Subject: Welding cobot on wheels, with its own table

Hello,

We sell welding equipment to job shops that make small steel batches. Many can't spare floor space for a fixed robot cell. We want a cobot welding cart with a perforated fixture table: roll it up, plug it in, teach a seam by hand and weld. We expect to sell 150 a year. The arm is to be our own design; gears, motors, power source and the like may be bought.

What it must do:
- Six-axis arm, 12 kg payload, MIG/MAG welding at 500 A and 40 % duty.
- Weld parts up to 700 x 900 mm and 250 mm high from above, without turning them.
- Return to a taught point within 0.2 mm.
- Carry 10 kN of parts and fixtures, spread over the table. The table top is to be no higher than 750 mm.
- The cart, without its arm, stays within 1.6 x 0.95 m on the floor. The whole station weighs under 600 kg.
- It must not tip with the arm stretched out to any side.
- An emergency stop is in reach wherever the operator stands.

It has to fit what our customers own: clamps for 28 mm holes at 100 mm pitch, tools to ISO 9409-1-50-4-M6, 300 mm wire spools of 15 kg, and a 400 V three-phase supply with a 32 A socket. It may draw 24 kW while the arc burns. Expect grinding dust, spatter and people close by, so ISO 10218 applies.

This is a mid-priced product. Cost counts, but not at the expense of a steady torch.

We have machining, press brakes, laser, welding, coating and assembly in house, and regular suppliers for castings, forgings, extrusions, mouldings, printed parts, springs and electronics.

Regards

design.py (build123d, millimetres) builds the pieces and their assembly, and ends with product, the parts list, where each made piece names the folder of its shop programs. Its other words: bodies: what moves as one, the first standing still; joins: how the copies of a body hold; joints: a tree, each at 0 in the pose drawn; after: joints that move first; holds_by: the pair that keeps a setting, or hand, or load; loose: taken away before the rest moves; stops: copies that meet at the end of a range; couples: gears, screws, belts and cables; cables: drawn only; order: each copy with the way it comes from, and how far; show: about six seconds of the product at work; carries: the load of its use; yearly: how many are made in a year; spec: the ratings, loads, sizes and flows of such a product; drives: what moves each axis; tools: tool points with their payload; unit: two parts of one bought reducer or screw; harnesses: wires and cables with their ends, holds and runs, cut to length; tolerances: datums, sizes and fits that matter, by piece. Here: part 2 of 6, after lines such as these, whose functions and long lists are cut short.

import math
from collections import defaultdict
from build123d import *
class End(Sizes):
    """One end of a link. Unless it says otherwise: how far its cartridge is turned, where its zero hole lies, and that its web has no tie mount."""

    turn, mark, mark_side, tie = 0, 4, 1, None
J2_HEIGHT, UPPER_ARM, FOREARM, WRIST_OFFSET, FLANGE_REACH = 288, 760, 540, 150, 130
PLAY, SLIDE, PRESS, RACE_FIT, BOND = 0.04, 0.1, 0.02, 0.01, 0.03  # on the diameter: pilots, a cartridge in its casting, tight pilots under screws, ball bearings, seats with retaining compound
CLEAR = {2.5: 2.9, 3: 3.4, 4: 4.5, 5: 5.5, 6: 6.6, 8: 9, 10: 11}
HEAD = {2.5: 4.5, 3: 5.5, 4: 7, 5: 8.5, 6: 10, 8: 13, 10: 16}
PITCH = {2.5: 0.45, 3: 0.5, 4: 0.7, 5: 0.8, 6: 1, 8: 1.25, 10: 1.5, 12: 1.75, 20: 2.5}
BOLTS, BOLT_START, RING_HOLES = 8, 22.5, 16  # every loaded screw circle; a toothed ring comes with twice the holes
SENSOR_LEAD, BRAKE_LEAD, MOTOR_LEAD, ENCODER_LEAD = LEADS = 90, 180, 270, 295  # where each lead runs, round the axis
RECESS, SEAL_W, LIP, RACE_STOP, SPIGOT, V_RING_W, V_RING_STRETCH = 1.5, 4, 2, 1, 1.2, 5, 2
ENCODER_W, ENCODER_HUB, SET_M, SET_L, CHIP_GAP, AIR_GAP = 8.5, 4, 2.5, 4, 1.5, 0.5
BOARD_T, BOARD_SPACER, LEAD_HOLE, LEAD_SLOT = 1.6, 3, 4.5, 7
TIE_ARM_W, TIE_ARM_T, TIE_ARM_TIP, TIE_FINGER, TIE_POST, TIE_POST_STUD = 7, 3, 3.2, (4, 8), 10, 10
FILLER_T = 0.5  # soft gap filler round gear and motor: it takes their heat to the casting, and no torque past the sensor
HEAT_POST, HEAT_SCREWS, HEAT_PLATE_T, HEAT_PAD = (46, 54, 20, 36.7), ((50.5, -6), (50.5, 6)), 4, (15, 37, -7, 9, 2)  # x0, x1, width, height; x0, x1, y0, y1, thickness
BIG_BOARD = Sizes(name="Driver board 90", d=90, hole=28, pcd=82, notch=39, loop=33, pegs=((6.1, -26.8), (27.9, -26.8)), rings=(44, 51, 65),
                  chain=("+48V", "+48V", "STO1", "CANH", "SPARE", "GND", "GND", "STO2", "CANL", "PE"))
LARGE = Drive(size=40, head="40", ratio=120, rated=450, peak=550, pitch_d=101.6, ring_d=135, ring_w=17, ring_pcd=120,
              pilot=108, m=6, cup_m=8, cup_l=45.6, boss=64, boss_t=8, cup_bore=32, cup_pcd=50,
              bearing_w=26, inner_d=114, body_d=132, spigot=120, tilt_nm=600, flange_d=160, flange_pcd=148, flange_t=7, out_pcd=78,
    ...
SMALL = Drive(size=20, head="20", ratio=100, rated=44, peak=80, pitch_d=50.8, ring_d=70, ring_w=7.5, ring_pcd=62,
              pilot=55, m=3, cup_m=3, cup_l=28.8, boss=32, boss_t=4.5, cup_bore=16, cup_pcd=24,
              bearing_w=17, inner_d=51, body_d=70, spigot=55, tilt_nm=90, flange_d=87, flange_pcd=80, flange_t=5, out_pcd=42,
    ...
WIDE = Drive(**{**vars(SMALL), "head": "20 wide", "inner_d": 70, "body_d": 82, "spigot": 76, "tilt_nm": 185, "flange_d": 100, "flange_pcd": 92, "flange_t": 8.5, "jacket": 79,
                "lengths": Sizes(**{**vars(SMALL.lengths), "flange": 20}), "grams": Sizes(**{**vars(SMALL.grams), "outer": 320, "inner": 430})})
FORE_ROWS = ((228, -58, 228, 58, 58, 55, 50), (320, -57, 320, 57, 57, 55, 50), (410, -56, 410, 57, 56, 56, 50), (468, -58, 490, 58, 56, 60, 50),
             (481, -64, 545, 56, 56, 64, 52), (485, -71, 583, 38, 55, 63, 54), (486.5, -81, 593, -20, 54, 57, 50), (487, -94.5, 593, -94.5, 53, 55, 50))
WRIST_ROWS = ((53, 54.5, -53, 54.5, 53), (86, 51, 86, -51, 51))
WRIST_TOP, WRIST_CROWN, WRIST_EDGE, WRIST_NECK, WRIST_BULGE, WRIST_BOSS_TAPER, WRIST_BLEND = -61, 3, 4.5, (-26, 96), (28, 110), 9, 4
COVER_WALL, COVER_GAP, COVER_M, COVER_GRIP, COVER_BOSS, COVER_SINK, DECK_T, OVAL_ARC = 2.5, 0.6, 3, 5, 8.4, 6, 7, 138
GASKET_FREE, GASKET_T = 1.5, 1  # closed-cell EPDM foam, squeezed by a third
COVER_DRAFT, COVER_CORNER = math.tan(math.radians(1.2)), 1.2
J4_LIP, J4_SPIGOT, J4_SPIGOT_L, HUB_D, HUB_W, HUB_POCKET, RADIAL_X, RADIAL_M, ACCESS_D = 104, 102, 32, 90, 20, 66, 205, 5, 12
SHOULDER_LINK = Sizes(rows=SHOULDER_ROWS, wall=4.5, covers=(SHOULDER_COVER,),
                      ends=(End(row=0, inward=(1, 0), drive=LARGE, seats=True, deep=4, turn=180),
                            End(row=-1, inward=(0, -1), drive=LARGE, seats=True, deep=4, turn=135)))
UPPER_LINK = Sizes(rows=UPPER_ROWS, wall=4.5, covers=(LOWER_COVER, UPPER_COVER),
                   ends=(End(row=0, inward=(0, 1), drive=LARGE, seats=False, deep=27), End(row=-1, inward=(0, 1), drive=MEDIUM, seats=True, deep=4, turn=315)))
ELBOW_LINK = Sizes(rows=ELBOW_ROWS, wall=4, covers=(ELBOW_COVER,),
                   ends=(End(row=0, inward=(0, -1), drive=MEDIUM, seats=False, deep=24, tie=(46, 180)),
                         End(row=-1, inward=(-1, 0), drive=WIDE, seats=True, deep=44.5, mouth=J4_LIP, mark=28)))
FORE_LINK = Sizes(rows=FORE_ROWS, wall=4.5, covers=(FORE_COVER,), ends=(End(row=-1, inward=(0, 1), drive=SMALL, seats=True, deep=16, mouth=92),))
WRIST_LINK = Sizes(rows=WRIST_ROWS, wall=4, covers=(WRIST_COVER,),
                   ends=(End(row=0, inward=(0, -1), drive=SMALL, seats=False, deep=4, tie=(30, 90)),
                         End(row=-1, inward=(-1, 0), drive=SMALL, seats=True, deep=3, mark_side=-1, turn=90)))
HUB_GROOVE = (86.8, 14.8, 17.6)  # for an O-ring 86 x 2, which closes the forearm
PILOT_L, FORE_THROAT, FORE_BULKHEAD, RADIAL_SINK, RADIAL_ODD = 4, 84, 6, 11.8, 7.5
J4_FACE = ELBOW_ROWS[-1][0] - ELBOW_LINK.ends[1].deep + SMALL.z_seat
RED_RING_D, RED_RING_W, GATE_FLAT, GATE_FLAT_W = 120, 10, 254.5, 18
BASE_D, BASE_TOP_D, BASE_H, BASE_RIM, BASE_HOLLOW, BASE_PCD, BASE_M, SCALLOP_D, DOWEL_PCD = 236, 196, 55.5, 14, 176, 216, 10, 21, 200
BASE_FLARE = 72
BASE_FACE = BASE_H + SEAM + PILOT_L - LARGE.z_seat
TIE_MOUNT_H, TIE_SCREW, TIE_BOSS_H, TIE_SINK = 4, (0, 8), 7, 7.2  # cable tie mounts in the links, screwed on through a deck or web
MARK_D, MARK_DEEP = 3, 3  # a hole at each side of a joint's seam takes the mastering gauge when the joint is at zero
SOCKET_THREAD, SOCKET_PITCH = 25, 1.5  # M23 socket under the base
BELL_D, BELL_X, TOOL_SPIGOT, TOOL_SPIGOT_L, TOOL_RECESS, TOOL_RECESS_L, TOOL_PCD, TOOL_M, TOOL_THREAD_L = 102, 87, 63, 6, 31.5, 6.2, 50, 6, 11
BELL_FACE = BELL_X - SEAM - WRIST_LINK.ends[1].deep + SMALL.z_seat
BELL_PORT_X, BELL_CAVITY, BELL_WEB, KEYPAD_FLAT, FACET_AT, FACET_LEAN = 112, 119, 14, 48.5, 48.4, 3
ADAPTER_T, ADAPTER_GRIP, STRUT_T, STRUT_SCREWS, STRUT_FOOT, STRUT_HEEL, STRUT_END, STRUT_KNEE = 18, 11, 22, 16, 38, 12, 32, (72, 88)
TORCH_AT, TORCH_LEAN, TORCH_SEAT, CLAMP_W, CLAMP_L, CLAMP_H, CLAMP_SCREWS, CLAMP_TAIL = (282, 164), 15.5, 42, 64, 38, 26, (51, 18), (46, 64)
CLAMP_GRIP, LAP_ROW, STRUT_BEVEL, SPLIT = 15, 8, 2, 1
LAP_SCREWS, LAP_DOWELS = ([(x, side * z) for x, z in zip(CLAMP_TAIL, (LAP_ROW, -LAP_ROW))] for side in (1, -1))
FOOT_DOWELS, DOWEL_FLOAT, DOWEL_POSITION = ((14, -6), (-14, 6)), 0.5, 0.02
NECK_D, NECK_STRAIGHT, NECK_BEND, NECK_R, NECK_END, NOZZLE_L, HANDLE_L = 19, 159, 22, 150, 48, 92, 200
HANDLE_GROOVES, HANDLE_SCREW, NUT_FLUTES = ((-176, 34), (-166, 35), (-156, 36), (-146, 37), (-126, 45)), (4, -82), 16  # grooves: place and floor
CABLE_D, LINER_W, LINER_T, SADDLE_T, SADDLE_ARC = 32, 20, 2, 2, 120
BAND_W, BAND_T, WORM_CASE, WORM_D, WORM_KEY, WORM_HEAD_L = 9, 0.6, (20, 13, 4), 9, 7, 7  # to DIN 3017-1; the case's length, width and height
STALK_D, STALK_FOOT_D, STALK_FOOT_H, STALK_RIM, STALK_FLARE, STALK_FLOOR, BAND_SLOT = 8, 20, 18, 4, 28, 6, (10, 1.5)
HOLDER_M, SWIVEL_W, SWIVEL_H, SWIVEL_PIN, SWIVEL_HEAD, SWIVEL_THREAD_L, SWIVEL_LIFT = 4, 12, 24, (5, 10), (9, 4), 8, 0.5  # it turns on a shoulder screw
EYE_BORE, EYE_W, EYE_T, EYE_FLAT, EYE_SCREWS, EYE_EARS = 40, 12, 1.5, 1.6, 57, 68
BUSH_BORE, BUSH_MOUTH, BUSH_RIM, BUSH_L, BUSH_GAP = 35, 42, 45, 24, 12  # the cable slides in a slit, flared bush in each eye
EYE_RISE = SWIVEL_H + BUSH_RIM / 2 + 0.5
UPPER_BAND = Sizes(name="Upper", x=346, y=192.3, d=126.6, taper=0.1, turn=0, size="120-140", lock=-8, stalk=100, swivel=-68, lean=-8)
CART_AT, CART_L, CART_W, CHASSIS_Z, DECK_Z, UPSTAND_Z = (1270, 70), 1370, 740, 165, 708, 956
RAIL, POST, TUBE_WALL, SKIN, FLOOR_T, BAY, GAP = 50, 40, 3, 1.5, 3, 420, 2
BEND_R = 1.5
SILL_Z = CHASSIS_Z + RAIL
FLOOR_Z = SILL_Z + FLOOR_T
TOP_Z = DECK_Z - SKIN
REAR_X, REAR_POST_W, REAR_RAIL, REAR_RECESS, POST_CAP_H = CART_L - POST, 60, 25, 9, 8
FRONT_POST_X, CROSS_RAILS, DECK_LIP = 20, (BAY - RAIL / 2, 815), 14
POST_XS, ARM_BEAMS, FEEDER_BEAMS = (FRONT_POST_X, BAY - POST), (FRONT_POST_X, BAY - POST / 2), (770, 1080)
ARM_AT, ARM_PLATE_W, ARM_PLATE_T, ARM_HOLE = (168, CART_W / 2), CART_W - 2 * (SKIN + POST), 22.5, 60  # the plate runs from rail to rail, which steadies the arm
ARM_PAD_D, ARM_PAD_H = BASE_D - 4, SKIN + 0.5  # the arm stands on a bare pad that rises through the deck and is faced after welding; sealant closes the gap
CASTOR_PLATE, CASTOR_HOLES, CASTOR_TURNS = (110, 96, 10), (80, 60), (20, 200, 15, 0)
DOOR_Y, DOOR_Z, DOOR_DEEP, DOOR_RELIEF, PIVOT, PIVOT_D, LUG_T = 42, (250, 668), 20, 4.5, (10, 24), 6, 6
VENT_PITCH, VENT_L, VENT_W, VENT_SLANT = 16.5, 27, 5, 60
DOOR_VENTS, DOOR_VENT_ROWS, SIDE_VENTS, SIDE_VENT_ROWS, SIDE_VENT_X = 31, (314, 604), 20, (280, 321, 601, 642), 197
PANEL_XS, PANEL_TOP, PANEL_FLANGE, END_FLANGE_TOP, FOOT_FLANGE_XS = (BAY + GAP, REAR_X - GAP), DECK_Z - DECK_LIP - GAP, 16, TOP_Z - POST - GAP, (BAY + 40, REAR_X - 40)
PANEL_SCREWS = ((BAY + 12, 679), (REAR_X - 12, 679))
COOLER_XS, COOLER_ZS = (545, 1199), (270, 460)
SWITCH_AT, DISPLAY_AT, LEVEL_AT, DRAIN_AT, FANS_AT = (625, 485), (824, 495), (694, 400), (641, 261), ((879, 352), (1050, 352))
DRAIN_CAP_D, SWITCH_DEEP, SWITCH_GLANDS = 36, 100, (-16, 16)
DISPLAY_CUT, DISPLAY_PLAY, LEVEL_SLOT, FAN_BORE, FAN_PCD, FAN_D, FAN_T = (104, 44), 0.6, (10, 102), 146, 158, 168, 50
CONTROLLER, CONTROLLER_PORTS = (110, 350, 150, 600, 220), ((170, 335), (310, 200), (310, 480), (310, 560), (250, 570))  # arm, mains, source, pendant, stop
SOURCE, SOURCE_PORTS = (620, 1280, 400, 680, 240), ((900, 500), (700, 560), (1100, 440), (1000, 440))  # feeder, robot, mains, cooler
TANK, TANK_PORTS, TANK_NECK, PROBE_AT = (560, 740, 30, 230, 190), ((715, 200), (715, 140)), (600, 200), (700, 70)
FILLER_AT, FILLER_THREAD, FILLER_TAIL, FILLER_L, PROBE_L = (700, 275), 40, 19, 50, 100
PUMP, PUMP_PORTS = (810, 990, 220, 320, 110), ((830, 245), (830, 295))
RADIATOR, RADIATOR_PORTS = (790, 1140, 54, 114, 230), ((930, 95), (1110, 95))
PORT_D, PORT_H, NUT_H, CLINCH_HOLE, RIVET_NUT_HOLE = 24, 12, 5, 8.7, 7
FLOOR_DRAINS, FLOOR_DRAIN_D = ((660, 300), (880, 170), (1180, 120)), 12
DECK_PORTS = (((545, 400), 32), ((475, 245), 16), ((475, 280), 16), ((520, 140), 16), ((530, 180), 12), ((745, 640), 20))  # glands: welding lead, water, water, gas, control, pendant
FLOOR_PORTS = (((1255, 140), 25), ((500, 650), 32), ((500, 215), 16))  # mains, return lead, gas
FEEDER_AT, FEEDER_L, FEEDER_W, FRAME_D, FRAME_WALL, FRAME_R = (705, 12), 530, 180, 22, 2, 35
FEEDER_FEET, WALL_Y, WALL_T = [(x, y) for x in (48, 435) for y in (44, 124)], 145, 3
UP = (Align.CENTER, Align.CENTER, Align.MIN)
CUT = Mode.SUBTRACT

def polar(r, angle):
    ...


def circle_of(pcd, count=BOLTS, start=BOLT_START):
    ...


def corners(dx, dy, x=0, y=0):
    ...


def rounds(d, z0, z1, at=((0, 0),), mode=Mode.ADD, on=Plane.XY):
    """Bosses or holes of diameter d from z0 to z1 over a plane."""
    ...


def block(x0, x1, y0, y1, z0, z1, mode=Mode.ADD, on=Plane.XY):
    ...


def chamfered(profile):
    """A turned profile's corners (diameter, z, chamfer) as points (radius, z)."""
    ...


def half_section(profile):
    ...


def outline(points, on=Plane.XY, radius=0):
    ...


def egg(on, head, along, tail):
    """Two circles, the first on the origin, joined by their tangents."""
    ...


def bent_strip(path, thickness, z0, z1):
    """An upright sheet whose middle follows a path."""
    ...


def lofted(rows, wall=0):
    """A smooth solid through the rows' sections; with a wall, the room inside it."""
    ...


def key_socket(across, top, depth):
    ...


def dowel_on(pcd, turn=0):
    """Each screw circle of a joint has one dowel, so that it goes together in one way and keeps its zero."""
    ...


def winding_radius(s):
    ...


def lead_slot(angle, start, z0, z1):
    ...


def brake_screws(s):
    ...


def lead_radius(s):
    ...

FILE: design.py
def make_windings(s):
    """Both potted end windings, and the sleeve in which the leads leave."""
    top, out = s.z_stack + s.stack + s.winding, Plane.XY.rotated((0, 0, MOTOR_LEAD))
    near, far = sorted((winding_radius(s), lead_radius(s)))
    with BuildPart() as coils:
        for z in (s.z_stack - s.winding, s.z_stack + s.stack):
            revolve(half_section([(s.gap_d + 2.6, z, 0.8), (s.motor_d - 2 * s.rim, z, 0.8), (s.motor_d - 2 * s.rim, z + s.winding, 0.8),
                                  (s.gap_d + 2.6, z + s.winding, 0.8)]))
        block(winding_radius(s) - 1.2, winding_radius(s) + 1.2, -2.8, 2.8, top - 1, s.z_brake - 0.5, on=out)
        block(near - 1.2, far + 1.2, -2.8, 2.8, s.z_shield + 1, s.z_brake - 0.5, on=out)
    return coils.part


def make_rotor(s):
    z0, z1 = s.z_stack - 1, s.z_stack + s.stack + 1
    with BuildPart() as rotor:
        revolve(half_section([(s.rotor_bore, z0, 0.5), (s.gap_d - 1.2, z0), (s.gap_d - 1.2, z1), (s.rotor_bore, z1)]))
        with Locations((0, 0, z0)), PolarLocations(s.gap_d / 2 - 0.6, s.slots + 2):
            Box(3, 0.6, z1 - z0, align=UP, mode=CUT)
    return rotor.part


def make_brake(s):
    """Magnet body with coil, springs, armature and pressure plate; the disc runs in the slit."""
    z0, z1, bore = s.z_brake, s.z_brake + s.brake_w, s.tail + 7
    with BuildPart() as brake:
        revolve(half_section([(bore, z0), (s.brake_d, z0, 0.4), (s.brake_d, z1, 0.4), (bore, z1), (bore, z1 - 1.5),
                              (s.brake_d - 14, z1 - 1.5), (s.brake_d - 14, z1 - 3.9), (bore, z1 - 3.9)]))
        rounds(CLEAR[s.brake_m], z0, z1, brake_screws(s), CUT)
        rounds(HEAD[s.brake_m] + 0.5, z1 - s.brake_m, z1, brake_screws(s), CUT)
        block(s.brake_d / 2 - 1, lead_radius(s) + 1.5, -2, 2, z0 + 1, z0 + 4, on=Plane.XY.rotated((0, 0, BRAKE_LEAD)))
    return brake.part


def make_brake_disc(s):
    z1, hub = s.z_brake + s.brake_w, s.tail + 5
    with BuildPart() as disc:
        revolve(half_section([(s.tail, s.z_hub, 0.3), (hub, s.z_hub), (hub, z1 - 3.7), (s.brake_d - 15, z1 - 3.7),
                              (s.brake_d - 15, z1 - 1.7), (hub, z1 - 1.7), (hub, s.z_encoder), (s.tail, s.z_encoder)]))
        block(s.flat, s.tail / 2, -5, 5, s.z_hub, s.z_encoder)
    return disc.part


def set_screw_planes(s):
    """Where the set screws of the motor's and the output's encoder ring bear on their flats, with z outward."""
    return [Plane((x, 0, z + ENCODER_HUB / 2), (0, 1, 0), (1, 0, 0)) for x, z in ((s.flat - PLAY / 2, s.z_encoder), (s.tube_flat, s.z_output))]


def make_motor_encoder(s):
    """A steel cup with master and nonius track on its rim; the key for the inner ring's set screw passes through the rim."""
    z, (_, inside, outside), (own, inner) = s.z_encoder, s.board.rings, set_screw_planes(s)
    with BuildPart() as ring:
        revolve(half_section([(s.tail, z), (outside, z), (outside, z + ENCODER_W), (inside, z + ENCODER_W), (inside, z + ENCODER_HUB), (s.tail, z + ENCODER_HUB)]))
        rounds(SET_M, 0, outside, mode=CUT, on=own)
        rounds(CLEAR[SET_M], 0, outside, mode=CUT, on=inner)
    return ring.part


def make_output_encoder(s):
    with BuildPart() as ring:
        rounds(s.board.rings[0], s.z_output, s.z_output + ENCODER_HUB)
        rounds(s.tube_end, s.z_encoder, s.z_board, mode=CUT)
        rounds(SET_M, 0, s.board.d, mode=CUT, on=set_screw_planes(s)[1])
    return ring.part


def make_read_head(b):
    """A board with one nonius chip over each ring."""
    with BuildPart() as head:
        add(board_blank(b, LEADS[:-1]))
        for r in (b.rings[0] / 2 - 3.5, sum(b.rings[1:]) / 4):
            block(r - 2.5, r + 2.5, -2.5, 2.5, AIR_GAP - CHIP_GAP, 0, on=Plane.XY.rotated((0, 0, 150)))
    return head.part


def make_lip_seal(s):
    """Its rubber case is squeezed in the carrier, and its lip on the shaft."""
    z0, z1, shaft, case = s.z_carrier + RECESS, s.z_large - LIP, s.cam_d - PLAY, s.large_d + 0.3
    with BuildPart() as seal:
        revolve(half_section([(case, z0), (case, z1, 0.5), (shaft + 2, z1), (shaft - 0.4, z0 + 1.2), (shaft + 1.5, z0 + 0.5),
                              (shaft + 3.5, z1 - 1.2), (s.large_d - 2.4, z1 - 1.2), (s.large_d - 2.4, z0)]))
    return seal.part


def make_v_ring(s):
    """Stretched onto the bearing, with its lip pressed on the next link's face."""
    d, bore = s.body_d, s.body_d - V_RING_STRETCH
    with BuildPart() as seal:
        revolve(half_section([(bore, 2), (d, 2), (d + 6, -0.6), (d + 7, 0.6), (d + 3, 2.6), (d + 7, 2.8), (d + 7, V_RING_W), (bore, V_RING_W)]))
    return seal.part


def make_cable_sleeve(s):
    """Its collar lies on the output tube's rear end, and its barb snaps into the chamfer at the front."""
    front, back, d = -s.collar_t, s.z_encoder + ENCODER_W, s.bore - PLAY
    with BuildPart() as sleeve:
        revolve(half_section([(s.bore - 0.8, front), (d + 0.9, front), (d, front + 0.45), (d, back), (d + 1.2, back),
                              (d + 1.2, back + 1), (d, back + 1), (d, s.z_top), (s.bore - 0.8, s.z_top)]))
    return sleeve.part


def board_blank(b, notches):
    with BuildPart() as board:
        rounds(b.d, 0, BOARD_T)
        rounds(b.hole, 0, BOARD_T, mode=CUT)
        rounds(3.2, 0, BOARD_T, circle_of(b.pcd, 3, 0), CUT)
        for angle in notches:
            lead_slot(angle, b.notch + LEAD_SLOT / 2, 0, BOARD_T)
    return board.part


def make_driver_board(b):
    with BuildPart() as board:
        add(board_blank(b, LEADS))
        if b.pegs:
            rounds(3, 0, BOARD_T, b.pegs, CUT)  # for the motor's socket
    return board.part


def make_tie_arm(b):
    """Reaches from a post of the board to the axis; the wires are tied to its finger, so that their twist ends there and not in the plug."""
    (d, length), r = TIE_FINGER, b.pcd / 2
    with BuildPart() as arm:
        with BuildSketch(), Locations(((TIE_ARM_TIP + r + TIE_ARM_W / 2) / 2, 0)):
            SlotOverall(r + TIE_ARM_W / 2 - TIE_ARM_TIP, TIE_ARM_W)
        extrude(amount=TIE_ARM_T)
        rounds(d, -length, 0, [(TIE_ARM_TIP + d / 2 + 0.2, 0)])
        rounds(CLEAR[3], 0, TIE_ARM_T, [(r, 0)], CUT)
    return arm.part


def make_heat_post():
    x0, x1, width, height = HEAT_POST
    with BuildPart() as post:
        block(x0, x1, -width / 2, width / 2, 0, height)
        rounds(CLEAR[3], 0, height, HEAT_SCREWS, CUT)
    return post.part


def make_heat_plate():
    """Lies over the 23 A bridge, and takes its heat through the post to the end shield."""
    (x0, x1, width, _), (left, right, low, *_) = HEAT_POST, HEAT_PAD
    with BuildPart() as plate:
        extrude(outline([(left, low), (right, low), (x0, -width / 2), (x1, -width / 2), (x1, width / 2), (left, width / 2)], radius=1), HEAT_PLATE_T)
        rounds(CLEAR[3], 0, HEAT_PLATE_T, HEAT_SCREWS, CUT)
        rounds(7, 0, HEAT_PLATE_T, circle_of(BIG_BOARD.pcd, 1, 0), CUT)
    return plate.part


def make_heat_pad():
    with BuildPart() as pad:
        block(*HEAT_PAD[:4], -HEAT_PAD[4], 0)
    return pad.part


# ---------------------------------------------------------------- links and covers
def end_plane(link, end):
    """On the middle of an end face, with z into the link."""
    ax, ay, bx, by = link.rows[end.row][:4]
    return Plane(((ax + bx) / 2, (ay + by) / 2), (0, 0, 1), end.inward)


def end_diameter(link, end):
    return 2 * link.rows[end.row][4]


def end_bores(end):
    """Diameter and depth of each step of an end's bore; the last goes through its web, or through the jacket that cools its cartridge."""
    s = end.drive
    if end.seats:
        mouth = [(end.mouth, end.deep - PILOT_L)] if hasattr(end, "mouth") else []
        return mouth + [(s.flange_d, end.deep), (s.ring_d + 2 * FILLER_T, end.deep + s.z_carrier + s.carrier_t - s.z_seat)]
    return [(s.flange_d + 3, end.deep), (s.collar, end.deep + s.web)]


def bulkhead(end):
    """How far in an end's bulkhead reaches."""
    return end.deep + (end.drive.boss_l if end.seats else end.drive.web)


def end_holes(end):
    s = end.drive
    return (s.m, circle_of(s.flange_pcd)) if end.seats else (CLEAR[s.out_m], circle_of(s.out_pcd))


def end_dowel(end):
    """Place and floor of the dowel's hole: blind in a seat, through a web."""
    s = end.drive
    return (dowel_on(s.flange_pcd, end.turn), end.deep + s.sensor_front + 0.5) if end.seats else (dowel_on(s.out_pcd), bulkhead(end))


def zero_marks(link):
    """The mouths of a link's mastering holes, with z outward."""
    spots = [end_plane(link, end).from_local_coords((end.mark_side * end_diameter(link, end) / 2, 0, end.mark)) for end in link.ends]
    if link is FORE_LINK:
        spots.append(Vector(FORE_ROWS[0][0] + FORE_BULKHEAD / 2, 0, FORE_ROWS[0][4]))
    return [Plane(at, (1, 0, 0), (0, 0, at.Z)) for at in spots]


def mark_hole(on):
    rounds(MARK_D, -MARK_DEEP, 5, mode=CUT, on=on)


def tie_seats(link):
    """Where a link's tie mounts stand, with z into its hollow and x along the wires, and how thick it is there: on a web, or else behind each window's tail."""
    webs = [(Plane(end_plane(link, end).location * Rot(0, 0, end.tie[1]) * Pos(end.tie[0], 0, bulkhead(end))), end.drive.web) for end in link.ends if end.tie]
    decks = [(Plane(cover_plane(c).location * Pos(c.window[1] + c.window[2] + 9, 0, -DECK_T) * Rot(180, 0, 0)), DECK_T) for c in link.covers]
    return [] if link is SHOULDER_LINK else webs or decks


def tie_screw(on, thickness):
    """The mouth of the countersink behind a tie mount, with z outward."""
    return Plane(on.from_local_coords((*TIE_SCREW, -thickness)), on.x_dir, -on.z_dir)


def cover_plane(c):
    return Plane(c.at, polar(1, c.heading), polar(1, c.heading + 90 * c.side))


def cover_field(c, lift=0, grow=0):
    """All that a cover takes the place of: open round its head, with a round or an oval tail."""
    along, radius, *oval = c.tail
    on = cover_plane(c).offset(lift)
    if not oval:
        return egg(on.shift_origin(cover_plane(c).from_local_coords((along - 250, 0, lift))), radius + 70 + grow, 250, radius + grow)
    with BuildSketch(on) as field:
        with BuildLine():
            tail = EllipticalCenterArc((along, 0), oval[0] + grow, radius + grow, -OVAL_ARC / 2, arc_size=OVAL_ARC)
            Polyline(tail @ 1, tail @ 1 + (tail % 1) * 350, tail @ 0 - (tail % 0) * 350, tail @ 0)
        make_face()
    return field.sketch


def cover_window(c, lift=0, grow=0):
    head, along, tail = c.window
    return egg(cover_plane(c).offset(lift), head + grow, along, tail + grow)


def cover_screws(c):
    """Place and length of each screw."""
    return [((u, side), length) for u, v, length in c.screws for side in sorted({-v, v})]


def wrist_skin(wall):
    (_, face, *_, boss), (foot, *_, foot_r) = WRIST_ROWS
    top, (neck, bulge) = WRIST_TOP + wall, ((x, d / 2 - wall) for x, d in (WRIST_NECK, WRIST_BULGE))
    taper, reach = math.tan(math.radians(WRIST_BOSS_TAPER)), face + 2 * WRIST_BLEND
    with BuildPart() as wrist:
        with BuildSketch(Plane.XY.rotated((180, 0, 0))) as half:
            with BuildLine():
                ThreePointArc((top, -neck[1]), (top - WRIST_CROWN, 0), (top, neck[1]))
                Line((top, neck[1]), neck)
                Spline(neck, bulge, tangents=((1, 0), (1, 0)))
                TangentArc(bulge, (foot, foot_r - wall), tangent=(1, 0))
                Polyline((foot, foot_r - wall), (foot, -neck[1]), (top, -neck[1]))
            make_face()
            split(bisect_by=Plane.ZX)
            fillet(half.vertices().sort_by_distance((top, neck[1]))[0], max(WRIST_EDGE - wall, 2))
        revolve(axis=Axis.X)
        with Locations(Plane.ZX.rotated((0, 90, 0))):
            Cone(boss - wall - face * taper, boss - wall + (reach - face) * taper, reach, align=UP)
        fillet(wrist.edges(Select.NEW), WRIST_BLEND)
        split(bisect_by=Plane.XZ.offset(-face))
    return wrist.part


def link_skin(link, wall=0):
    """The outside of a link; with a wall, the room inside it."""
    return wrist_skin(wall) if link is WRIST_LINK else lofted(link.rows, wall)


def link_room(link):
    """The hollow of a link: inside its wall, between the bulkheads at its ends and under the decks of its covers."""
    with BuildPart() as room:
        add(link_skin(link, link.wall))
        for end in link.ends:
            rounds(end_diameter(link, end) + (10 if end.drive is WIDE else -3), -5, bulkhead(end), mode=CUT, on=end_plane(link, end))
            if end.seats:
                rounds(end.drive.jacket, 0, end_bores(end)[-1][1], mode=CUT, on=end_plane(link, end))
        if link is FORE_LINK:
            rounds(2 * FORE_ROWS[0][4], FORE_ROWS[0][0] - 5, FORE_ROWS[0][0] + FORE_BULKHEAD, mode=CUT, on=Plane.YZ)
        for c in link.covers:
            extrude(cover_field(c, -DECK_T, link.wall), 120, mode=CUT)
    return room.solids().sort_by(SortBy.VOLUME)[-1]


def link_casting(link):
    with BuildPart() as casting:
        add(link_skin(link))
        for c in link.covers:
            extrude(cover_field(c), 120, mode=CUT)
        add(link_room(link), mode=CUT)
        for c in link.covers:
            extrude(cover_window(c, -DECK_T - 0.5), 20, mode=CUT)
            rounds(COVER_M, -DECK_T - 0.5, 1, [at for at, _ in cover_screws(c)], CUT, cover_plane(c))
        for end in link.ends:
            on, bores = end_plane(link, end), end_bores(end)
            for d, depth in bores:
                rounds(d, -1, depth, mode=CUT, on=on)
            with Locations(on.location * Pos(0, 0, -0.5)):  # lead-in
                Cone(bores[0][0] / 2 + 1, bores[0][0] / 2 - 0.5, 1.5, align=UP, mode=CUT)
            d, at = end_holes(end)
            rounds(d, end.deep, bulkhead(end), at, CUT, on)
            at, floor = end_dowel(end)
            rounds(end.drive.m, end.deep, floor, at, CUT, on)
        for on in zero_marks(link):
            mark_hole(on)
        for on, thickness in tie_seats(link):
            with Locations(tie_screw(on, thickness)):
                CounterSinkHole(CLEAR[3] / 2, TIE_SINK / 2, thickness + 0.5, 90)
    return casting.part


def make_shoulder():
    return link_casting(SHOULDER_LINK)


def make_upper_arm():
    with BuildPart() as arm:
        add(link_casting(UPPER_LINK))
        block(UPPER_BAND.x - GATE_FLAT_W / 2, UPPER_BAND.x + GATE_FLAT_W / 2, GATE_FLAT, GATE_FLAT + 5, -30, 30, CUT)  # where the gate is milled off, under the cable holder
    return arm.part


def radial_ways():
    """The first is off the even pitch, so that the forearm fits its hub in one way only."""
    return [polar(1, BOLT_START + RADIAL_ODD), *circle_of(2)[1:]]


def radial_planes():
    """One for each of the screws that draw the forearm's spigot tight on its hub, with z outward."""
    return [Plane((RADIAL_X, 0, 0), (1, 0, 0), (0, y, z)) for y, z in radial_ways()]


def make_elbow():
    with BuildPart() as elbow:
        add(link_casting(ELBOW_LINK))
        for on in radial_planes():  # ways for the driver, closed by the cable holder's liner
            rounds(ACCESS_D, J4_LIP / 2 - 2, J4_LIP, mode=CUT, on=on)
    return elbow.part


def make_forearm():
    x, hub_end = FORE_ROWS[0][0], J4_FACE + HUB_W
    with BuildPart() as forearm:
        add(link_casting(FORE_LINK))
        rounds(J4_SPIGOT, x - J4_SPIGOT_L, x, on=Plane.YZ)  # runs inside the elbow's lip
        rounds(HUB_D, x - J4_SPIGOT_L, hub_end, mode=CUT, on=Plane.YZ)
        rounds(FORE_THROAT, hub_end, x + FORE_BULKHEAD, mode=CUT, on=Plane.YZ)
        with Locations(Plane.YZ.offset(x - J4_SPIGOT_L - 0.5)):
            Cone(HUB_D / 2 + 1, HUB_D / 2 - 0.5, 1.5, align=UP, mode=CUT)
        for on in radial_planes():
            with Locations(on.offset(J4_SPIGOT / 2)):
                CounterSinkHole(CLEAR[RADIAL_M] / 2, RADIAL_SINK / 2, 8, 90)
    return forearm.part


def make_wrist():
    return link_casting(WRIST_LINK)


def cover_skin(link, c, wall, lift):
    """The link's skin over a cover's seat, less a wall; the tail's edge is drafted, and its inside corner rounded."""
    on, margin = cover_plane(c), -COVER_GAP - wall
    with BuildPart() as skin:
        add(on.to_local_coords(link_skin(link, wall)))
        loft([on.to_local_coords(cover_field(c, z, margin - z * COVER_DRAFT)) for z in (lift, 120)], ruled=True, mode=Mode.INTERSECT)
        if wall:
            fillet(skin.edges(Select.NEW).filter_by(lambda edge: (edge @ 0.5).Z > lift + 0.1), COVER_CORNER)
    return skin.part


def make_cover(link, c):
    """Moulded shell that stands on its seat, with a sunk boss for each screw."""
    with BuildPart() as hollow:
        add(cover_skin(link, c, COVER_WALL, -1))
        with Locations(*[(*at, -2) for at, _ in cover_screws(c)]):
            Cone(COVER_BOSS / 2, COVER_BOSS / 2 + 100 * COVER_DRAFT, 100, align=UP, mode=CUT)
    with BuildPart() as cover:
        add(cover_skin(link, c, 0, GASKET_T))
        add(hollow.solids().sort_by(SortBy.VOLUME)[-1], mode=CUT)
        for at, length in cover_screws(c):
            with Locations((*at, length - COVER_GRIP)):
                Cone(CLEAR[COVER_M] / 2 + length * COVER_DRAFT, CLEAR[COVER_M] / 2, length, align=(Align.CENTER, Align.CENTER, Align.MAX), mode=CUT)
                Cone(COVER_SINK / 2, COVER_SINK / 2 + 100 * COVER_DRAFT, 100, align=UP, mode=CUT)
    return cover.part


def make_gasket(link, c):
    """Flat, in the plane of its cover."""
    with BuildPart() as slab:
        add(link_skin(link, 0.6))
        extrude(cover_field(c, GASKET_T, -COVER_GAP), 120, mode=Mode.INTERSECT)
    seat = cover_plane(c).offset(GASKET_T).to_local_coords(slab.faces().filter_by(GeomType.PLANE).sort_by(SortBy.AREA)[-1])
    with BuildPart() as gasket:
        extrude(seat, GASKET_FREE, dir=(0, 0, 1))
        extrude(egg(Plane.XY, *c.window), GASKET_FREE, mode=CUT)
        rounds(CLEAR[COVER_M], 0, GASKET_FREE, [at for at, _ in cover_screws(c)], CUT)
    return gasket.part


def base_profile(socket=SOCKET_THREAD):
    under, mouth, floor = BASE_FACE - LARGE.web, LARGE.flange_d + 3, BASE_FACE - LARGE.collar_t
    return [(BASE_HOLLOW, 0, 0.5), (BASE_D, 0, 0.5), (BASE_D, BASE_RIM), (BASE_TOP_D, BASE_H), (mouth, BASE_H, 0.5),
            (mouth, BASE_FACE), (LARGE.collar, BASE_FACE, 0.5), (LARGE.collar, floor),
            (socket, floor), (socket, under), (BASE_HOLLOW, under)]


BASE_MARK = Plane((BASE_TOP_D / 2, 0, BASE_H - End.mark), z_dir=(1, 0, 0))
BELL_MARK = Plane((-BELL_D / 2, 0, BELL_X + End.mark), z_dir=(-1, 0, 0))


def make_base():
    with BuildPart() as base:
        revolve(half_section(base_profile()))
        with BuildSketch(Plane.XZ):
            with BuildLine():
                flare = RadiusArc((BASE_D / 2, BASE_RIM), (BASE_TOP_D / 2, BASE_H), BASE_FLARE)
                Polyline(flare @ 1, (BASE_D, BASE_H), flare @ 0)
            make_face()
        revolve(mode=CUT)
        rounds(CLEAR[BASE_M], 0, BASE_RIM, circle_of(BASE_PCD, 4, 45), CUT)
        rounds(SCALLOP_D, BASE_RIM, BASE_H, circle_of(BASE_PCD, 4, 45), CUT)
        rounds(CLEAR[LARGE.out_m], 0, BASE_FACE, circle_of(LARGE.out_pcd), CUT)
        rounds(8, 0, 12, circle_of(DOWEL_PCD, 2, 90), CUT)  # dowels
        rounds(LARGE.m, 0, BASE_FACE, dowel_on(LARGE.out_pcd), CUT)
        mark_hole(BASE_MARK)
    return base.part


def make_base_socket():
    with BuildPart() as socket:
        rounds(SOCKET_THREAD, 0, 4.8)
        extrude(key_socket(27, 0, 4), 4)
        rounds(23, -22, 0)
        rounds(19, -22, -20, mode=CUT)
    return socket.part


def hub_profile():
    return [(SMALL.collar, 0, 0.5), (HUB_D - PLAY, 0, 0.5), (HUB_D - PLAY, HUB_W, 0.8),
            (HUB_POCKET, HUB_W, 0.5), (HUB_POCKET, SMALL.web), (SMALL.collar, SMALL.web, 0.5)]


def hub_planes():
    return [Plane((0, 0, RADIAL_X - J4_FACE), (0, 0, 1), way) for way in radial_ways()]


def make_forearm_hub():
    floor, z0, z1 = HUB_GROOVE
    with BuildPart() as hub:
        revolve(half_section(hub_profile()))
        revolve(half_section([(HUB_D, z0), (floor, z0), (floor, z1), (HUB_D, z1)]), mode=CUT)
        rounds(CLEAR[SMALL.out_m], 0, SMALL.web, circle_of(SMALL.out_pcd), CUT)
        rounds(SMALL.m, 0, SMALL.web, dowel_on(SMALL.out_pcd), CUT)
        for on in hub_planes():
            rounds(RADIAL_M, HUB_POCKET / 2 - 1, HUB_D, mode=CUT, on=on)
    return hub.part


def red_ring_profile():
    return [(J4_SPIGOT + PLAY, 0, 0.3), (RED_RING_D, 0, 1), (RED_RING_D, RED_RING_W, 1), (J4_SPIGOT + PLAY, RED_RING_W, 0.5)]


def make_hub_o_ring():
    with BuildPart() as ring:
        Torus(HUB_GROOVE[0] / 2 + 0.8, 1)
    return ring.part


def make_red_ring():
    with BuildPart() as ring:
        revolve(half_section(red_ring_profile()))
    return ring.part


def flange_profile():
    shoulder, floor, mouth = FLANGE_REACH - TOOL_SPIGOT_L, FLANGE_REACH - TOOL_RECESS_L, SMALL.flange_d + 3
    return [(0, BELL_CAVITY), (SMALL.collar, BELL_CAVITY), (SMALL.collar, BELL_FACE, 0.5), (mouth, BELL_FACE),
            (mouth, BELL_X, 0.5), (BELL_D, BELL_X, 0.5), (BELL_D, shoulder - 6), (BELL_D - 16, shoulder),
            (TOOL_SPIGOT, shoulder), (TOOL_SPIGOT, FLANGE_REACH, 1), (TOOL_RECESS, FLANGE_REACH, 0.5), (TOOL_RECESS, floor), (0, floor)]


def flange_flats():
    """The flat for the button pad and the slanted facet on each side of it, with z outward."""
    lean = math.tan(math.radians(FACET_LEAN))
    return [Plane((KEYPAD_FLAT, 0, BELL_FACE), (0, 1, 0), (1, 0, 0))] + [Plane((*polar(FACET_AT, a), BELL_CAVITY), polar(1, a + 90), (*polar(1, a), lean))
            for a in (-45, 45)]


def make_tool_flange():
    port = Plane((0, 0, BELL_PORT_X), z_dir=(1, 0, 0))
    with BuildPart() as flange:
        revolve(half_section(flange_profile()))
        for on in flange_flats():
            block(-30, 30, -40, 40, 0, 10, CUT, on)
        rounds(CLEAR[SMALL.out_m], BELL_FACE, FLANGE_REACH, circle_of(SMALL.out_pcd), CUT)
        rounds(HEAD[SMALL.out_m] + 0.5, BELL_FACE + BELL_WEB, FLANGE_REACH, circle_of(SMALL.out_pcd), CUT)
        rounds(TOOL_M, FLANGE_REACH - TOOL_THREAD_L, FLANGE_REACH, circle_of(TOOL_PCD, 4, 45), CUT)
        rounds(TOOL_M - PITCH[TOOL_M], FLANGE_REACH - TOOL_THREAD_L - 3, FLANGE_REACH, circle_of(TOOL_PCD, 4, 45), CUT)
        rounds(6, FLANGE_REACH - 6.5, FLANGE_REACH, [(TOOL_PCD / 2, 0)], CUT)
        rounds(SMALL.m, BELL_FACE, BELL_PORT_X, dowel_on(SMALL.out_pcd), CUT)
        mark_hole(BELL_MARK)
        rounds(6, 0, BELL_D, mode=CUT, on=port)
        rounds(7, 0, -BELL_D, mode=CUT, on=port)
        rounds(8, 8 - BELL_D / 2, -BELL_D, mode=CUT, on=port)  # M8 x 1 for the tool socket
    return flange.part


def make_keypad():
    with BuildPart() as pad:
        with BuildSketch():
            RectangleRounded(24, 26, 4)
        extrude(amount=1.5)
        rounds(7, 1.5, 3, corners(11, 12))
    return pad.part


def make_tool_socket():
    with BuildPart() as socket:
        rounds(8, -6, 9)
        extrude(key_socket(10, 0, 0), 3)
        rounds(5.5, 3, 9, mode=CUT)
    return socket.part


# ---------------------------------------------------------------- torch and its cable holders
TOOL_PLANE = Plane((0, 0, 0), (0, 0, 1), (1, 0, 0))  # z along the last axis, x forward
TORCH_PLANE = Plane((TORCH_AT[0], 0, TORCH_AT[1]), (-math.sin(math.radians(TORCH_LEAN)), 0, -math.cos(math.radians(TORCH_LEAN))),
                    (math.cos(math.radians(TORCH_LEAN)), 0, -math.sin(math.radians(TORCH_LEAN))))


def adapter_profile():
    return [(0, -5), (TOOL_RECESS - PLAY, -5, 0.5), (TOOL_RECESS - PLAY, 0), (TOOL_SPIGOT, 0, 0.5), (TOOL_SPIGOT, ADAPTER_T, 0.3), (0, ADAPTER_T)]


def dowel_slot():
    """The strut's second dowel lies in a short slot that points at the first; the centres of its ends."""
    fixed, floating = map(Vector, FOOT_DOWELS)
    return [floating + (floating - fixed).normalized() * side * DOWEL_FLOAT for side in (-1, 1)]


def make_torch_adapter():
    with BuildPart() as adapter:
        revolve(half_section(adapter_profile()))
        rounds(CLEAR[6], -5, ADAPTER_T, circle_of(TOOL_PCD, 4, 45) + circle_of(STRUT_SCREWS, 2, 0), CUT)
        rounds(HEAD[6] + 0.5, ADAPTER_GRIP, ADAPTER_T, circle_of(TOOL_PCD, 4, 45), CUT)
        rounds(HEAD[6] + 0.5, -5, ADAPTER_T - ADAPTER_GRIP, circle_of(STRUT_SCREWS, 2, 0), CUT)
        rounds(6, 0, 6, [(TOOL_PCD / 2, 0)], CUT)
        rounds(4, ADAPTER_T - 6.5, ADAPTER_T, FOOT_DOWELS[:1], CUT)
        with BuildSketch(Plane.XY.offset(ADAPTER_T)):
            SlotCenterPoint(FOOT_DOWELS[1], dowel_slot()[1], 4)
        extrude(amount=-6.5, mode=CUT)
    return adapter.part


def strut_outline():
    """Along the last axis and forward from it."""
    foot, end = FLANGE_REACH + ADAPTER_T, CLAMP_W / 2 + 4
    arm = [TORCH_PLANE.from_local_coords((x, 0, z * STRUT_END / 2)) for x, z in ((STRUT_KNEE[1], 1), (end, 1), (end, -1), (STRUT_KNEE[0], -1))]
    with BuildSketch() as sketch:
        add(outline([(foot, STRUT_FOOT / 2), (foot, -STRUT_FOOT / 2), (foot + STRUT_HEEL, -STRUT_FOOT / 2), *((p.X, p.Z) for p in arm)]))
        fillet([sketch.vertices().sort_by_distance((p.X, p.Z))[0] for p in (arm[0], arm[3])], 10)
    return sketch.sketch


STRUT_FACE = Plane((FLANGE_REACH + ADAPTER_T, 0, 0), (0, 1, 0), (1, 0, 0))


def strut_holes(lap):
    return [(p.X, p.Z) for p in (TORCH_PLANE.from_local_coords((x, 0, z)) for x, z in lap)]

def strut_flanks(face):
    """The edges of a side of the strut, without those of its foot and its end."""
    return face.edges().sort_by(Axis.X)[1:].sort_by(Axis.Y)[:-1]


def make_torch_strut():
    with BuildPart() as strut:
        extrude(strut_outline(), STRUT_T / 2, both=True)
        chamfer([edge for face in strut.faces().filter_by(Plane.XY) for edge in strut_flanks(face)], STRUT_BEVEL)
        rounds(6, 0, 10, circle_of(STRUT_SCREWS, 2, 0), CUT, STRUT_FACE)
        rounds(5, 0, 13, circle_of(STRUT_SCREWS, 2, 0), CUT, STRUT_FACE)
        rounds(4, 0, 6.5, FOOT_DOWELS, CUT, STRUT_FACE)
        rounds(CLEAR[6], -STRUT_T, STRUT_T, strut_holes(LAP_SCREWS), CUT)
        rounds(HEAD[6] + 0.5, 7 - STRUT_T / 2, -STRUT_T, strut_holes(LAP_SCREWS), CUT)
        rounds(6, -STRUT_T, STRUT_T, strut_holes(LAP_DOWELS), CUT)
    return strut.part


def clamp_outline(tail):
    """Half of the torch clamp, below its split; the body's tail lies behind the strut."""
    half, end = CLAMP_W / 2, CLAMP_TAIL[1] + 9
    side = [(half - 5, -CLAMP_H), (half, 8 - CLAMP_H)] if not tail else [(half, -CLAMP_H), (end, -STRUT_T / 2 - 10), (end, -STRUT_T / 2), (half - 1.6, -STRUT_T / 2)]
    with BuildSketch() as sketch:
        add(outline([(-half, -SPLIT / 2), (-half, 8 - CLAMP_H), (5 - half, -CLAMP_H), *side, (side[-1][0], -SPLIT / 2)]))
        if tail:
            fillet(sketch.vertices().sort_by_distance(side[-1])[0], 5.5)
        Circle(TORCH_SEAT / 2, mode=CUT)
    return sketch.sketch


def make_clamp_body():
    with BuildPart() as body:
        extrude(clamp_outline(True), CLAMP_L / 2, both=True)
        rounds(4, 0, CLAMP_H, corners(*CLAMP_SCREWS), CUT, Plane.XZ)
        rounds(6, 0, CLAMP_H, LAP_SCREWS + LAP_DOWELS, CUT, Plane.XZ)
    return body.part


def make_clamp_cap():
    with BuildPart() as cap:
        extrude(clamp_outline(False), CLAMP_L / 2, both=True)
        rounds(CLEAR[4], 0, CLAMP_H, corners(*CLAMP_SCREWS), CUT, Plane.XZ)
        rounds(HEAD[4] + 0.5, CLAMP_GRIP, CLAMP_H, corners(*CLAMP_SCREWS), CUT, Plane.XZ)
    return cap.part


def ring_groove(floor, z, width):
    revolve(half_section([(floor, z), (floor + 10, z), (floor + 10, z + width), (floor, z + width)]), mode=CUT)


def make_torch_body():
    """Ribbed bend relief, handle with its seam and screw, seat and stepped union nut."""
    seat = CLAMP_L / 2
    with BuildPart() as body:
        revolve(half_section([(0, -HANDLE_L), (CABLE_D + 2, -HANDLE_L), (42, -135), (46, -132), (50, -60), (48, -seat - 10), (TORCH_SEAT, -seat - 10),
                              (TORCH_SEAT, seat), (52, seat, 1), (52, seat + 10), (56, seat + 10, 1), (56, seat + 38, 4), (30, seat + 42), (0, seat + 42)]))
        for z, floor in HANDLE_GROOVES:
            ring_groove(floor, z, 2)
        rounds(8, -21, -30, [HANDLE_SCREW], CUT, Plane.XZ)
        with Locations((0, 0, seat + 14)), PolarLocations(29, NUT_FLUTES):
            Cylinder(2, 18, align=UP, mode=CUT)
    return body.part


def nozzle_plane():
    ahead, aside = polar(NECK_R, NECK_BEND)[::-1]
    return Plane((NECK_R - aside, 0, NECK_STRAIGHT + ahead), (0, 1, 0), (math.sin(math.radians(NECK_BEND)), 0, math.cos(math.radians(NECK_BEND)))).offset(NECK_END)


def make_torch_neck():
    start = CLAMP_L / 2 + 42
    with BuildPart() as neck:
        with BuildLine(Plane.XZ) as path:
            straight = Line((0, start), (0, NECK_STRAIGHT))
            JernArc(straight @ 1, straight % 1, NECK_R, -NECK_BEND)
        with BuildSketch(Plane.XY.offset(start)):
            Circle(NECK_D / 2)
        sweep(path=path.line)
        rounds(NECK_D + 2, -NECK_END, 0, on=nozzle_plane())
        rounds(NECK_D + 5, -10, -3, on=nozzle_plane())
        rounds(NECK_D + 5, start, start + 34)
        for z in (20, 28):
            ring_groove(NECK_D + 2, start + z, 2)
    return neck.part


def make_torch_nozzle():
    with BuildPart() as nozzle:
        revolve(half_section([(0, 0), (26, 0, 1), (26, 45), (16, NOZZLE_L - 4), (13, NOZZLE_L - 4), (21, 45),
                              (8, 45), (5, NOZZLE_L), (1.4, NOZZLE_L), (1.4, 45), (0, 45)]))
    return nozzle.part


def band_bore(b):
    return b.d + 2 * LINER_T


def saddle_top(b):
    return band_bore(b) / 2 + SADDLE_T


def band_loop(b, grow):
    """Over the saddle, straight down from its ends, and round the liner."""
    low, high, end = band_bore(b) / 2, saddle_top(b), 90 - SADDLE_ARC / 2
    lands = end - math.degrees(math.acos(low / high))
    with BuildSketch() as loop:
        with BuildLine():
            over = CenterArc((0, 0), high + grow, end, SADDLE_ARC)
            under = CenterArc((0, 0), low + grow, 180 - lands, 180 + 2 * lands)
            Line(over @ 1, under @ 0)
            Line(under @ 1, over @ 0)
        make_face()
    return loop.sketch


def make_band(b):
    (length, width, height), on = WORM_CASE, Plane(polar(band_bore(b) / 2, b.lock), polar(1, b.lock), polar(1, b.lock + 90))
    worm = on.shift_origin(on.from_local_coords((BAND_T + WORM_D / 2, 0, 0)))
    with BuildPart() as band:
        extrude(band_loop(b, BAND_T), BAND_W / 2, both=True)
        block(-1, height, -width / 2, width / 2, -length / 2, length / 2, on=on)
        rounds(WORM_D, -length / 2, length / 2, on=worm)
        extrude(worm * key_socket(WORM_KEY, length / 2, 0), WORM_HEAD_L)
        block(-WORM_D / 2, WORM_D / 2, -0.6, 0.6, -2, 0, CUT, worm.offset(length / 2 + WORM_HEAD_L))
        extrude(band_loop(b, 0), width, both=True, mode=CUT)
    return band.part


def saddle_path(b):
    with BuildLine() as path:
        CenterArc((0, 0), saddle_top(b) - SADDLE_T / 2, 90 - SADDLE_ARC / 2, SADDLE_ARC)
    return path.wire()


def make_saddle(b):
    return bent_strip(saddle_path(b), SADDLE_T, -LINER_W / 2, LINER_W / 2)


def stalk_foot_profile():
    return [(0, 0), (STALK_FOOT_D, 0), (STALK_FOOT_D, STALK_RIM), (STALK_D + 2.5, STALK_FOOT_H), (STALK_D + SLIDE, STALK_FOOT_H), (STALK_D + SLIDE, STALK_FLOOR), (0, STALK_FLOOR)]


def make_stalk_foot():
    """Welded on the saddle at both sides of the slot that the band runs through."""
    rim, mouth = chamfered(stalk_foot_profile())[2:4]
    with BuildPart() as foot:
        revolve(half_section(stalk_foot_profile()))
        with BuildSketch(Plane.XZ):
            with BuildLine():
                RadiusArc(rim, mouth, STALK_FLARE)
                Polyline(mouth, (STALK_FOOT_D, STALK_FOOT_H), rim)
            make_face()
        revolve(mode=CUT)
        block(-STALK_FOOT_D, STALK_FOOT_D, -BAND_SLOT[0] / 2, BAND_SLOT[0] / 2, 0, BAND_SLOT[1], CUT)
    return foot.part


def make_stalk(b):
    with BuildPart() as stalk:
        rounds(STALK_D, 0, b.stalk)
        rounds(HOLDER_M, b.stalk - SWIVEL_THREAD_L - 2, b.stalk, mode=CUT)
        rounds(HOLDER_M - PITCH[HOLDER_M], b.stalk - SWIVEL_THREAD_L - 4, b.stalk, mode=CUT)
    return stalk.part


def make_eye_swivel():
    with BuildPart() as swivel:
        Box(SWIVEL_W, SWIVEL_W, SWIVEL_H, align=UP)
        rounds(SWIVEL_PIN[0] + SLIDE, 0, SWIVEL_H, mode=CUT)
        rounds(SWIVEL_HEAD[0] + 0.5, SWIVEL_PIN[1] - SWIVEL_LIFT, SWIVEL_H, mode=CUT)
        rounds(CLEAR[HOLDER_M], -SWIVEL_W, SWIVEL_W, [(0, EYE_RISE - EYE_SCREWS / 2)], CUT, Plane.YZ)
    return swivel.part


def eye_path():
    """Half a ring, with an ear that lies on the swivel and one that lies on the other half's."""
    ring, knee = (EYE_BORE + EYE_T) / 2, BEND_R + EYE_T / 2
    low, high = (math.degrees(math.acos(((gap + EYE_T) / 2 + knee) / math.hypot(ring + knee, EYE_FLAT)) - math.atan2(EYE_FLAT, ring + knee)) for gap in (SWIVEL_W, 0))
    with BuildLine() as path:
        bow = CenterArc((0, 0), ring, -low, low + high)
        for end, side, angle in ((0, -1, low), (1, 1, high)):
            flat = Line(bow @ end, bow @ end + (bow % end) * side * EYE_FLAT)
            bend = JernArc(flat @ 1, flat % 1, knee, -side * angle)
            Line(bend @ 1, ((bend @ 1).X, side * EYE_EARS / 2))
    return path.wire()


def make_eye_half():
    with BuildPart() as half:
        add(bent_strip(eye_path(), EYE_T, -EYE_W / 2, EYE_W / 2))
        rounds(CLEAR[HOLDER_M], 0, EYE_BORE, circle_of(EYE_SCREWS, 2, 0), CUT, Plane.YZ)
    return half.part


def make_glide_bush():
    """Open at one side, it springs over the cable; its rims lie on both sides of the eye, which shuts it in."""
    with BuildPart() as bush:
        with BuildSketch(Plane.XZ):
            with BuildLine():
                side = [(BUSH_MOUTH / 2, BUSH_L / 2), (BUSH_RIM / 2, BUSH_L / 2), (BUSH_RIM / 2, EYE_W / 2 + 0.3), (EYE_BORE / 2, EYE_W / 2 + 0.3)]
                back = Polyline(*side, *((r, -z) for r, z in side[::-1]))
                ThreePointArc(back @ 0, (BUSH_BORE / 2, 0), back @ 1)
            make_face()
        revolve()
        block(0, BUSH_RIM, -BUSH_GAP / 2, BUSH_GAP / 2, -BUSH_L, BUSH_L, CUT)
    return bush.part


def make_liner(b):
    with BuildPart() as liner:
        revolve(half_section([(b.d + 2 * b.taper, -LINER_W / 2), (band_bore(b), -LINER_W / 2), (band_bore(b), LINER_W / 2), (b.d - 2 * b.taper, LINER_W / 2)]))
    return liner.part


# ---------------------------------------------------------------- cart
def make_tube(length, w, h, mitred=False):
    """Hollow section along x from the origin, centred on it."""
    with BuildPart() as tube:
        with BuildSketch(Plane.YZ):
            RectangleRounded(w, h, TUBE_WALL + 1.5)
            RectangleRounded(w - 2 * TUBE_WALL, h - 2 * TUBE_WALL, 1.5, mode=CUT)
        extrude(amount=length)
        if mitred:
            split(bisect_by=Plane((w / 2, 0, 0), z_dir=(1, -1, 0)))
            split(bisect_by=Plane((length - w / 2, 0, 0), z_dir=(-1, -1, 0)))
    return tube.part


def make_chassis_rail():
    return make_tube(CART_L, RAIL, RAIL, True)


def make_chassis_end():
    return make_tube(CART_W, RAIL, RAIL, True)


def make_cross_rail():
    return make_tube(CART_W - 2 * RAIL, RAIL, RAIL)


def make_post():
    return make_tube(TOP_Z - POST - FLOOR_Z, POST, POST)


def top_rail_holes():
    return [(x - FRONT_POST_X, z - TOP_Z + POST / 2) for x, z in PANEL_SCREWS]


def make_top_rail():
    with BuildPart() as rail:
        add(make_tube(REAR_X - FRONT_POST_X, POST, POST))
        for side in (1, -1):
            with Locations(*[Plane((x, side * POST / 2, z), z_dir=(0, side, 0)) for x, z in top_rail_holes()]):
                CounterSinkHole(RIVET_NUT_HOLE / 2, RIVET_NUT_HOLE / 2 + 1, 2 * TUBE_WALL, 90)
    return rail.part


def make_beam():
    return make_tube(CART_W - 2 * (SKIN + POST), POST, POST)


def make_rear_post():
    return make_tube(UPSTAND_Z - POST_CAP_H - SILL_Z, REAR_POST_W, POST)


def make_push_rail():
    return make_tube(CART_W - 2 * REAR_POST_W, REAR_RAIL, REAR_RAIL)


def make_post_cap():
    with BuildPart() as cap:
        with BuildSketch():
            RectangleRounded(POST, REAR_POST_W, TUBE_WALL + 1.5)
        with BuildSketch(Plane.XY.offset(0.65 * POST_CAP_H)):
            RectangleRounded(POST - 4, REAR_POST_W - 6, 6)
        with BuildSketch(Plane.XY.offset(POST_CAP_H)):
            RectangleRounded(POST - 16, REAR_POST_W - 22, 6)
        loft()
        with BuildSketch():
            RectangleRounded(POST - 2 * TUBE_WALL, REAR_POST_W - 2 * TUBE_WALL, 1.5)
        extrude(amount=-15)
    return cap.part


def unit_screws(unit):
    x0, x1, y0, y1, _ = unit
    return corners(x1 - x0 + 20, y1 - y0 - 30, (x0 + x1) / 2, (y0 + y1) / 2) if y1 - y0 > 250 else [(x, (y0 + y1) / 2) for x in (x0 - 10, x1 + 10)]


FLOOR_UNITS = (CONTROLLER, SOURCE, TANK, PUMP, RADIATOR)


def floor_nuts():
    return [at for unit in FLOOR_UNITS for at in unit_screws(unit)]


def rear_tongue():
    """Floor and deck run on between the rear posts."""
    return outline([(REAR_X, REAR_POST_W + 1), (REAR_X + REAR_RECESS, REAR_POST_W + 1),
                    (REAR_X + REAR_RECESS, CART_W - REAR_POST_W - 1), (REAR_X, CART_W - REAR_POST_W - 1)])


def make_floor():
    near = [(2 * SKIN, 2 * SKIN), (BAY, 2 * SKIN), (BAY, PANEL_FLANGE + GAP), (REAR_X, PANEL_FLANGE + GAP)]
    with BuildPart() as floor:
        extrude(outline(near + [(x, CART_W - y) for x, y in near[::-1]], radius=3), FLOOR_T)
        extrude(rear_tongue(), FLOOR_T)
        rounds(CLINCH_HOLE, 0, FLOOR_T, floor_nuts(), CUT)
        for at, d in FLOOR_PORTS:
            rounds(d + 0.4, 0, FLOOR_T, [at], CUT)
        rounds(FLOOR_DRAIN_D, 0, FLOOR_T, FLOOR_DRAINS, CUT)
    return floor.part


def make_arm_plate():
    front, top = ARM_BEAMS[0] + POST - ARM_AT[0], ARM_PLATE_T + ARM_PAD_H
    with BuildPart() as plate:
        block(front, ARM_BEAMS[1] - ARM_AT[0], -ARM_PLATE_W / 2, ARM_PLATE_W / 2, 0, ARM_PLATE_T)
        rounds(ARM_PAD_D, ARM_PLATE_T, top)
        split(bisect_by=Plane.YZ.offset(front))
        rounds(ARM_HOLE, 0, top, mode=CUT)
        rounds(BASE_M, 0, top, circle_of(BASE_PCD, 4, 45), CUT)
        rounds(8, 0, top, circle_of(DOWEL_PCD, 2, 90), CUT)
    return plate.part


def make_castor_pad():
    with BuildPart() as pad:
        with BuildSketch():
            RectangleRounded(*CASTOR_PLATE[:2], 5)
            with GridLocations(*CASTOR_HOLES, 2, 2):
                Circle(4, mode=CUT)
        extrude(amount=CASTOR_PLATE[2])
    return pad.part


def vents(count, x, rows, on=Plane.XY, slant=VENT_SLANT):
    with BuildSketch(on) as sketch:
        with Locations(*[(x, z) for z in rows]), GridLocations(VENT_PITCH, 0, count, 1):
            SlotOverall(VENT_L, VENT_W, rotation=slant)
    return sketch.sketch


def channel(width, legs, on):
    """Section of a sheet bent twice: its back lies along x from the origin, its legs stand toward +y."""
    with BuildSketch(on) as sketch:
        with Locations((width / 2, legs)):
            RectangleRounded(width, 2 * legs, BEND_R + SKIN)
            RectangleRounded(width - 2 * SKIN, 2 * (legs - SKIN), BEND_R, mode=CUT)
            Rectangle(width, legs, align=(Align.CENTER, Align.MIN), mode=CUT)
    return sketch.sketch


def door_opening():
    return [(DOOR_Y, DOOR_Z[0]), (CART_W - DOOR_Y, DOOR_Z[0]), (CART_W - DOOR_Y, DOOR_Z[1]), (DOOR_Y, DOOR_Z[1])]


def make_front_shell():
    with BuildPart() as shell:
        extrude(channel(CART_W, BAY, Plane((0, CART_W, SILL_Z), (0, -1, 0), (0, 0, 1))), TOP_Z - SILL_Z)
        extrude(outline(door_opening(), Plane.YZ, 1), SKIN, mode=CUT)
        extrude(vents(SIDE_VENTS, SIDE_VENT_X, SIDE_VENT_ROWS, Plane.XZ), -CART_W, mode=CUT)
    return shell.part


def make_front_deck():
    with BuildPart() as deck:
        block(0, BAY, 0, CART_W, 0, SKIN)
        fillet(deck.edges().filter_by(Axis.Z).group_by(Axis.X)[0], BEND_R + SKIN)
        rounds(ARM_PAD_D + 2, 0, SKIN, [ARM_AT], CUT)
    return deck.part


def make_rear_deck():
    with BuildPart() as deck:
        extrude(channel(CART_W, DECK_LIP, Plane((BAY + 1, CART_W, SKIN), (0, -1, 0), (1, 0, 0))), REAR_X - BAY - 1)
        extrude(rear_tongue(), SKIN)
        for at, d in (*DECK_PORTS, (FILLER_AT, FILLER_THREAD)):
            rounds(d + 0.4, 0, SKIN, [at], CUT)
        rounds(CLEAR[6], 0, SKIN, FEEDER_FEET, CUT, Plane.XY.shift_origin(FEEDER_AT))
        rounds(CLINCH_HOLE, 0, SKIN, [clip_screw()], CUT)
    return deck.part


def panel_reliefs():
    """A slot at each end of a flange that ends inside the blank."""
    with BuildSketch() as reliefs:
        with Locations(*[(x, END_FLANGE_TOP + SKIN / 2) for x in PANEL_XS]):
            SlotOverall(2 * DOOR_RELIEF, SKIN)
        with Locations(*[(x + side * SKIN / 2, SILL_Z) for x, side in zip(FOOT_FLANGE_XS, (-1, 1))]):
            SlotOverall(2 * DOOR_RELIEF, SKIN, rotation=90)
    return reliefs.sketch


def side_pan():
    """A side panel with its outer face on z = 0 and its flanges upward."""
    (x0, x1), (left, right), corner = PANEL_XS, FOOT_FLANGE_XS, BEND_R + SKIN
    with BuildPart() as foot:
        extrude(channel(PANEL_TOP - SILL_Z, PANEL_FLANGE, Plane((left, SILL_Z, 0), (0, 1, 0), (1, 0, 0))), right - left)
        split(bisect_by=Plane.XZ.offset(-SILL_Z - corner))
    with BuildPart() as pan:
        extrude(channel(x1 - x0, PANEL_FLANGE, Plane((x0, END_FLANGE_TOP, 0), (1, 0, 0), (0, -1, 0))), END_FLANGE_TOP - SILL_Z)
        block(x0, x1, END_FLANGE_TOP, PANEL_TOP, 0, SKIN)
        fillet(pan.edges().filter_by(Axis.Z).group_by(Axis.Y)[-1], 2)
        block(left, right, SILL_Z, SILL_Z + corner, 0, SKIN, CUT)
        add(foot.part)
        extrude(panel_reliefs(), SKIN, mode=CUT)
        rounds(CLEAR[5], 0, SKIN, PANEL_SCREWS, CUT)
    return pan.part


def fan_screws():
    return [(x + u, z + v) for x, z in FANS_AT for u, v in circle_of(FAN_PCD, 2, 135)]


def make_cooler_panel():
    with BuildPart() as panel:
        add(side_pan().mirror(Plane.XY.offset(SKIN / 2)))
        with BuildSketch():
            with Locations(DISPLAY_AT):
                Rectangle(*(size + DISPLAY_PLAY for size in DISPLAY_CUT))
            with Locations(SWITCH_AT):
                Rectangle(3.2, 12.85, align=(Align.CENTER, Align.MIN))  # keyway of a 22 mm hole to IEC 60947-5-1
            with Locations(LEVEL_AT):
                SlotOverall(*LEVEL_SLOT[::-1], rotation=90)
        extrude(amount=SKIN, mode=CUT)
        for d, at in ((FAN_BORE, FANS_AT), (CLEAR[4], fan_screws()), (CLEAR[5], [(x, z) for x in COOLER_XS for z in COOLER_ZS]), (22.5, [SWITCH_AT])):
            rounds(d, 0, SKIN, at, CUT)
        rounds(DRAIN_CAP_D + 2, 0, SKIN, [DRAIN_AT], CUT)  # the panel comes off over the shut drain
    return panel.part
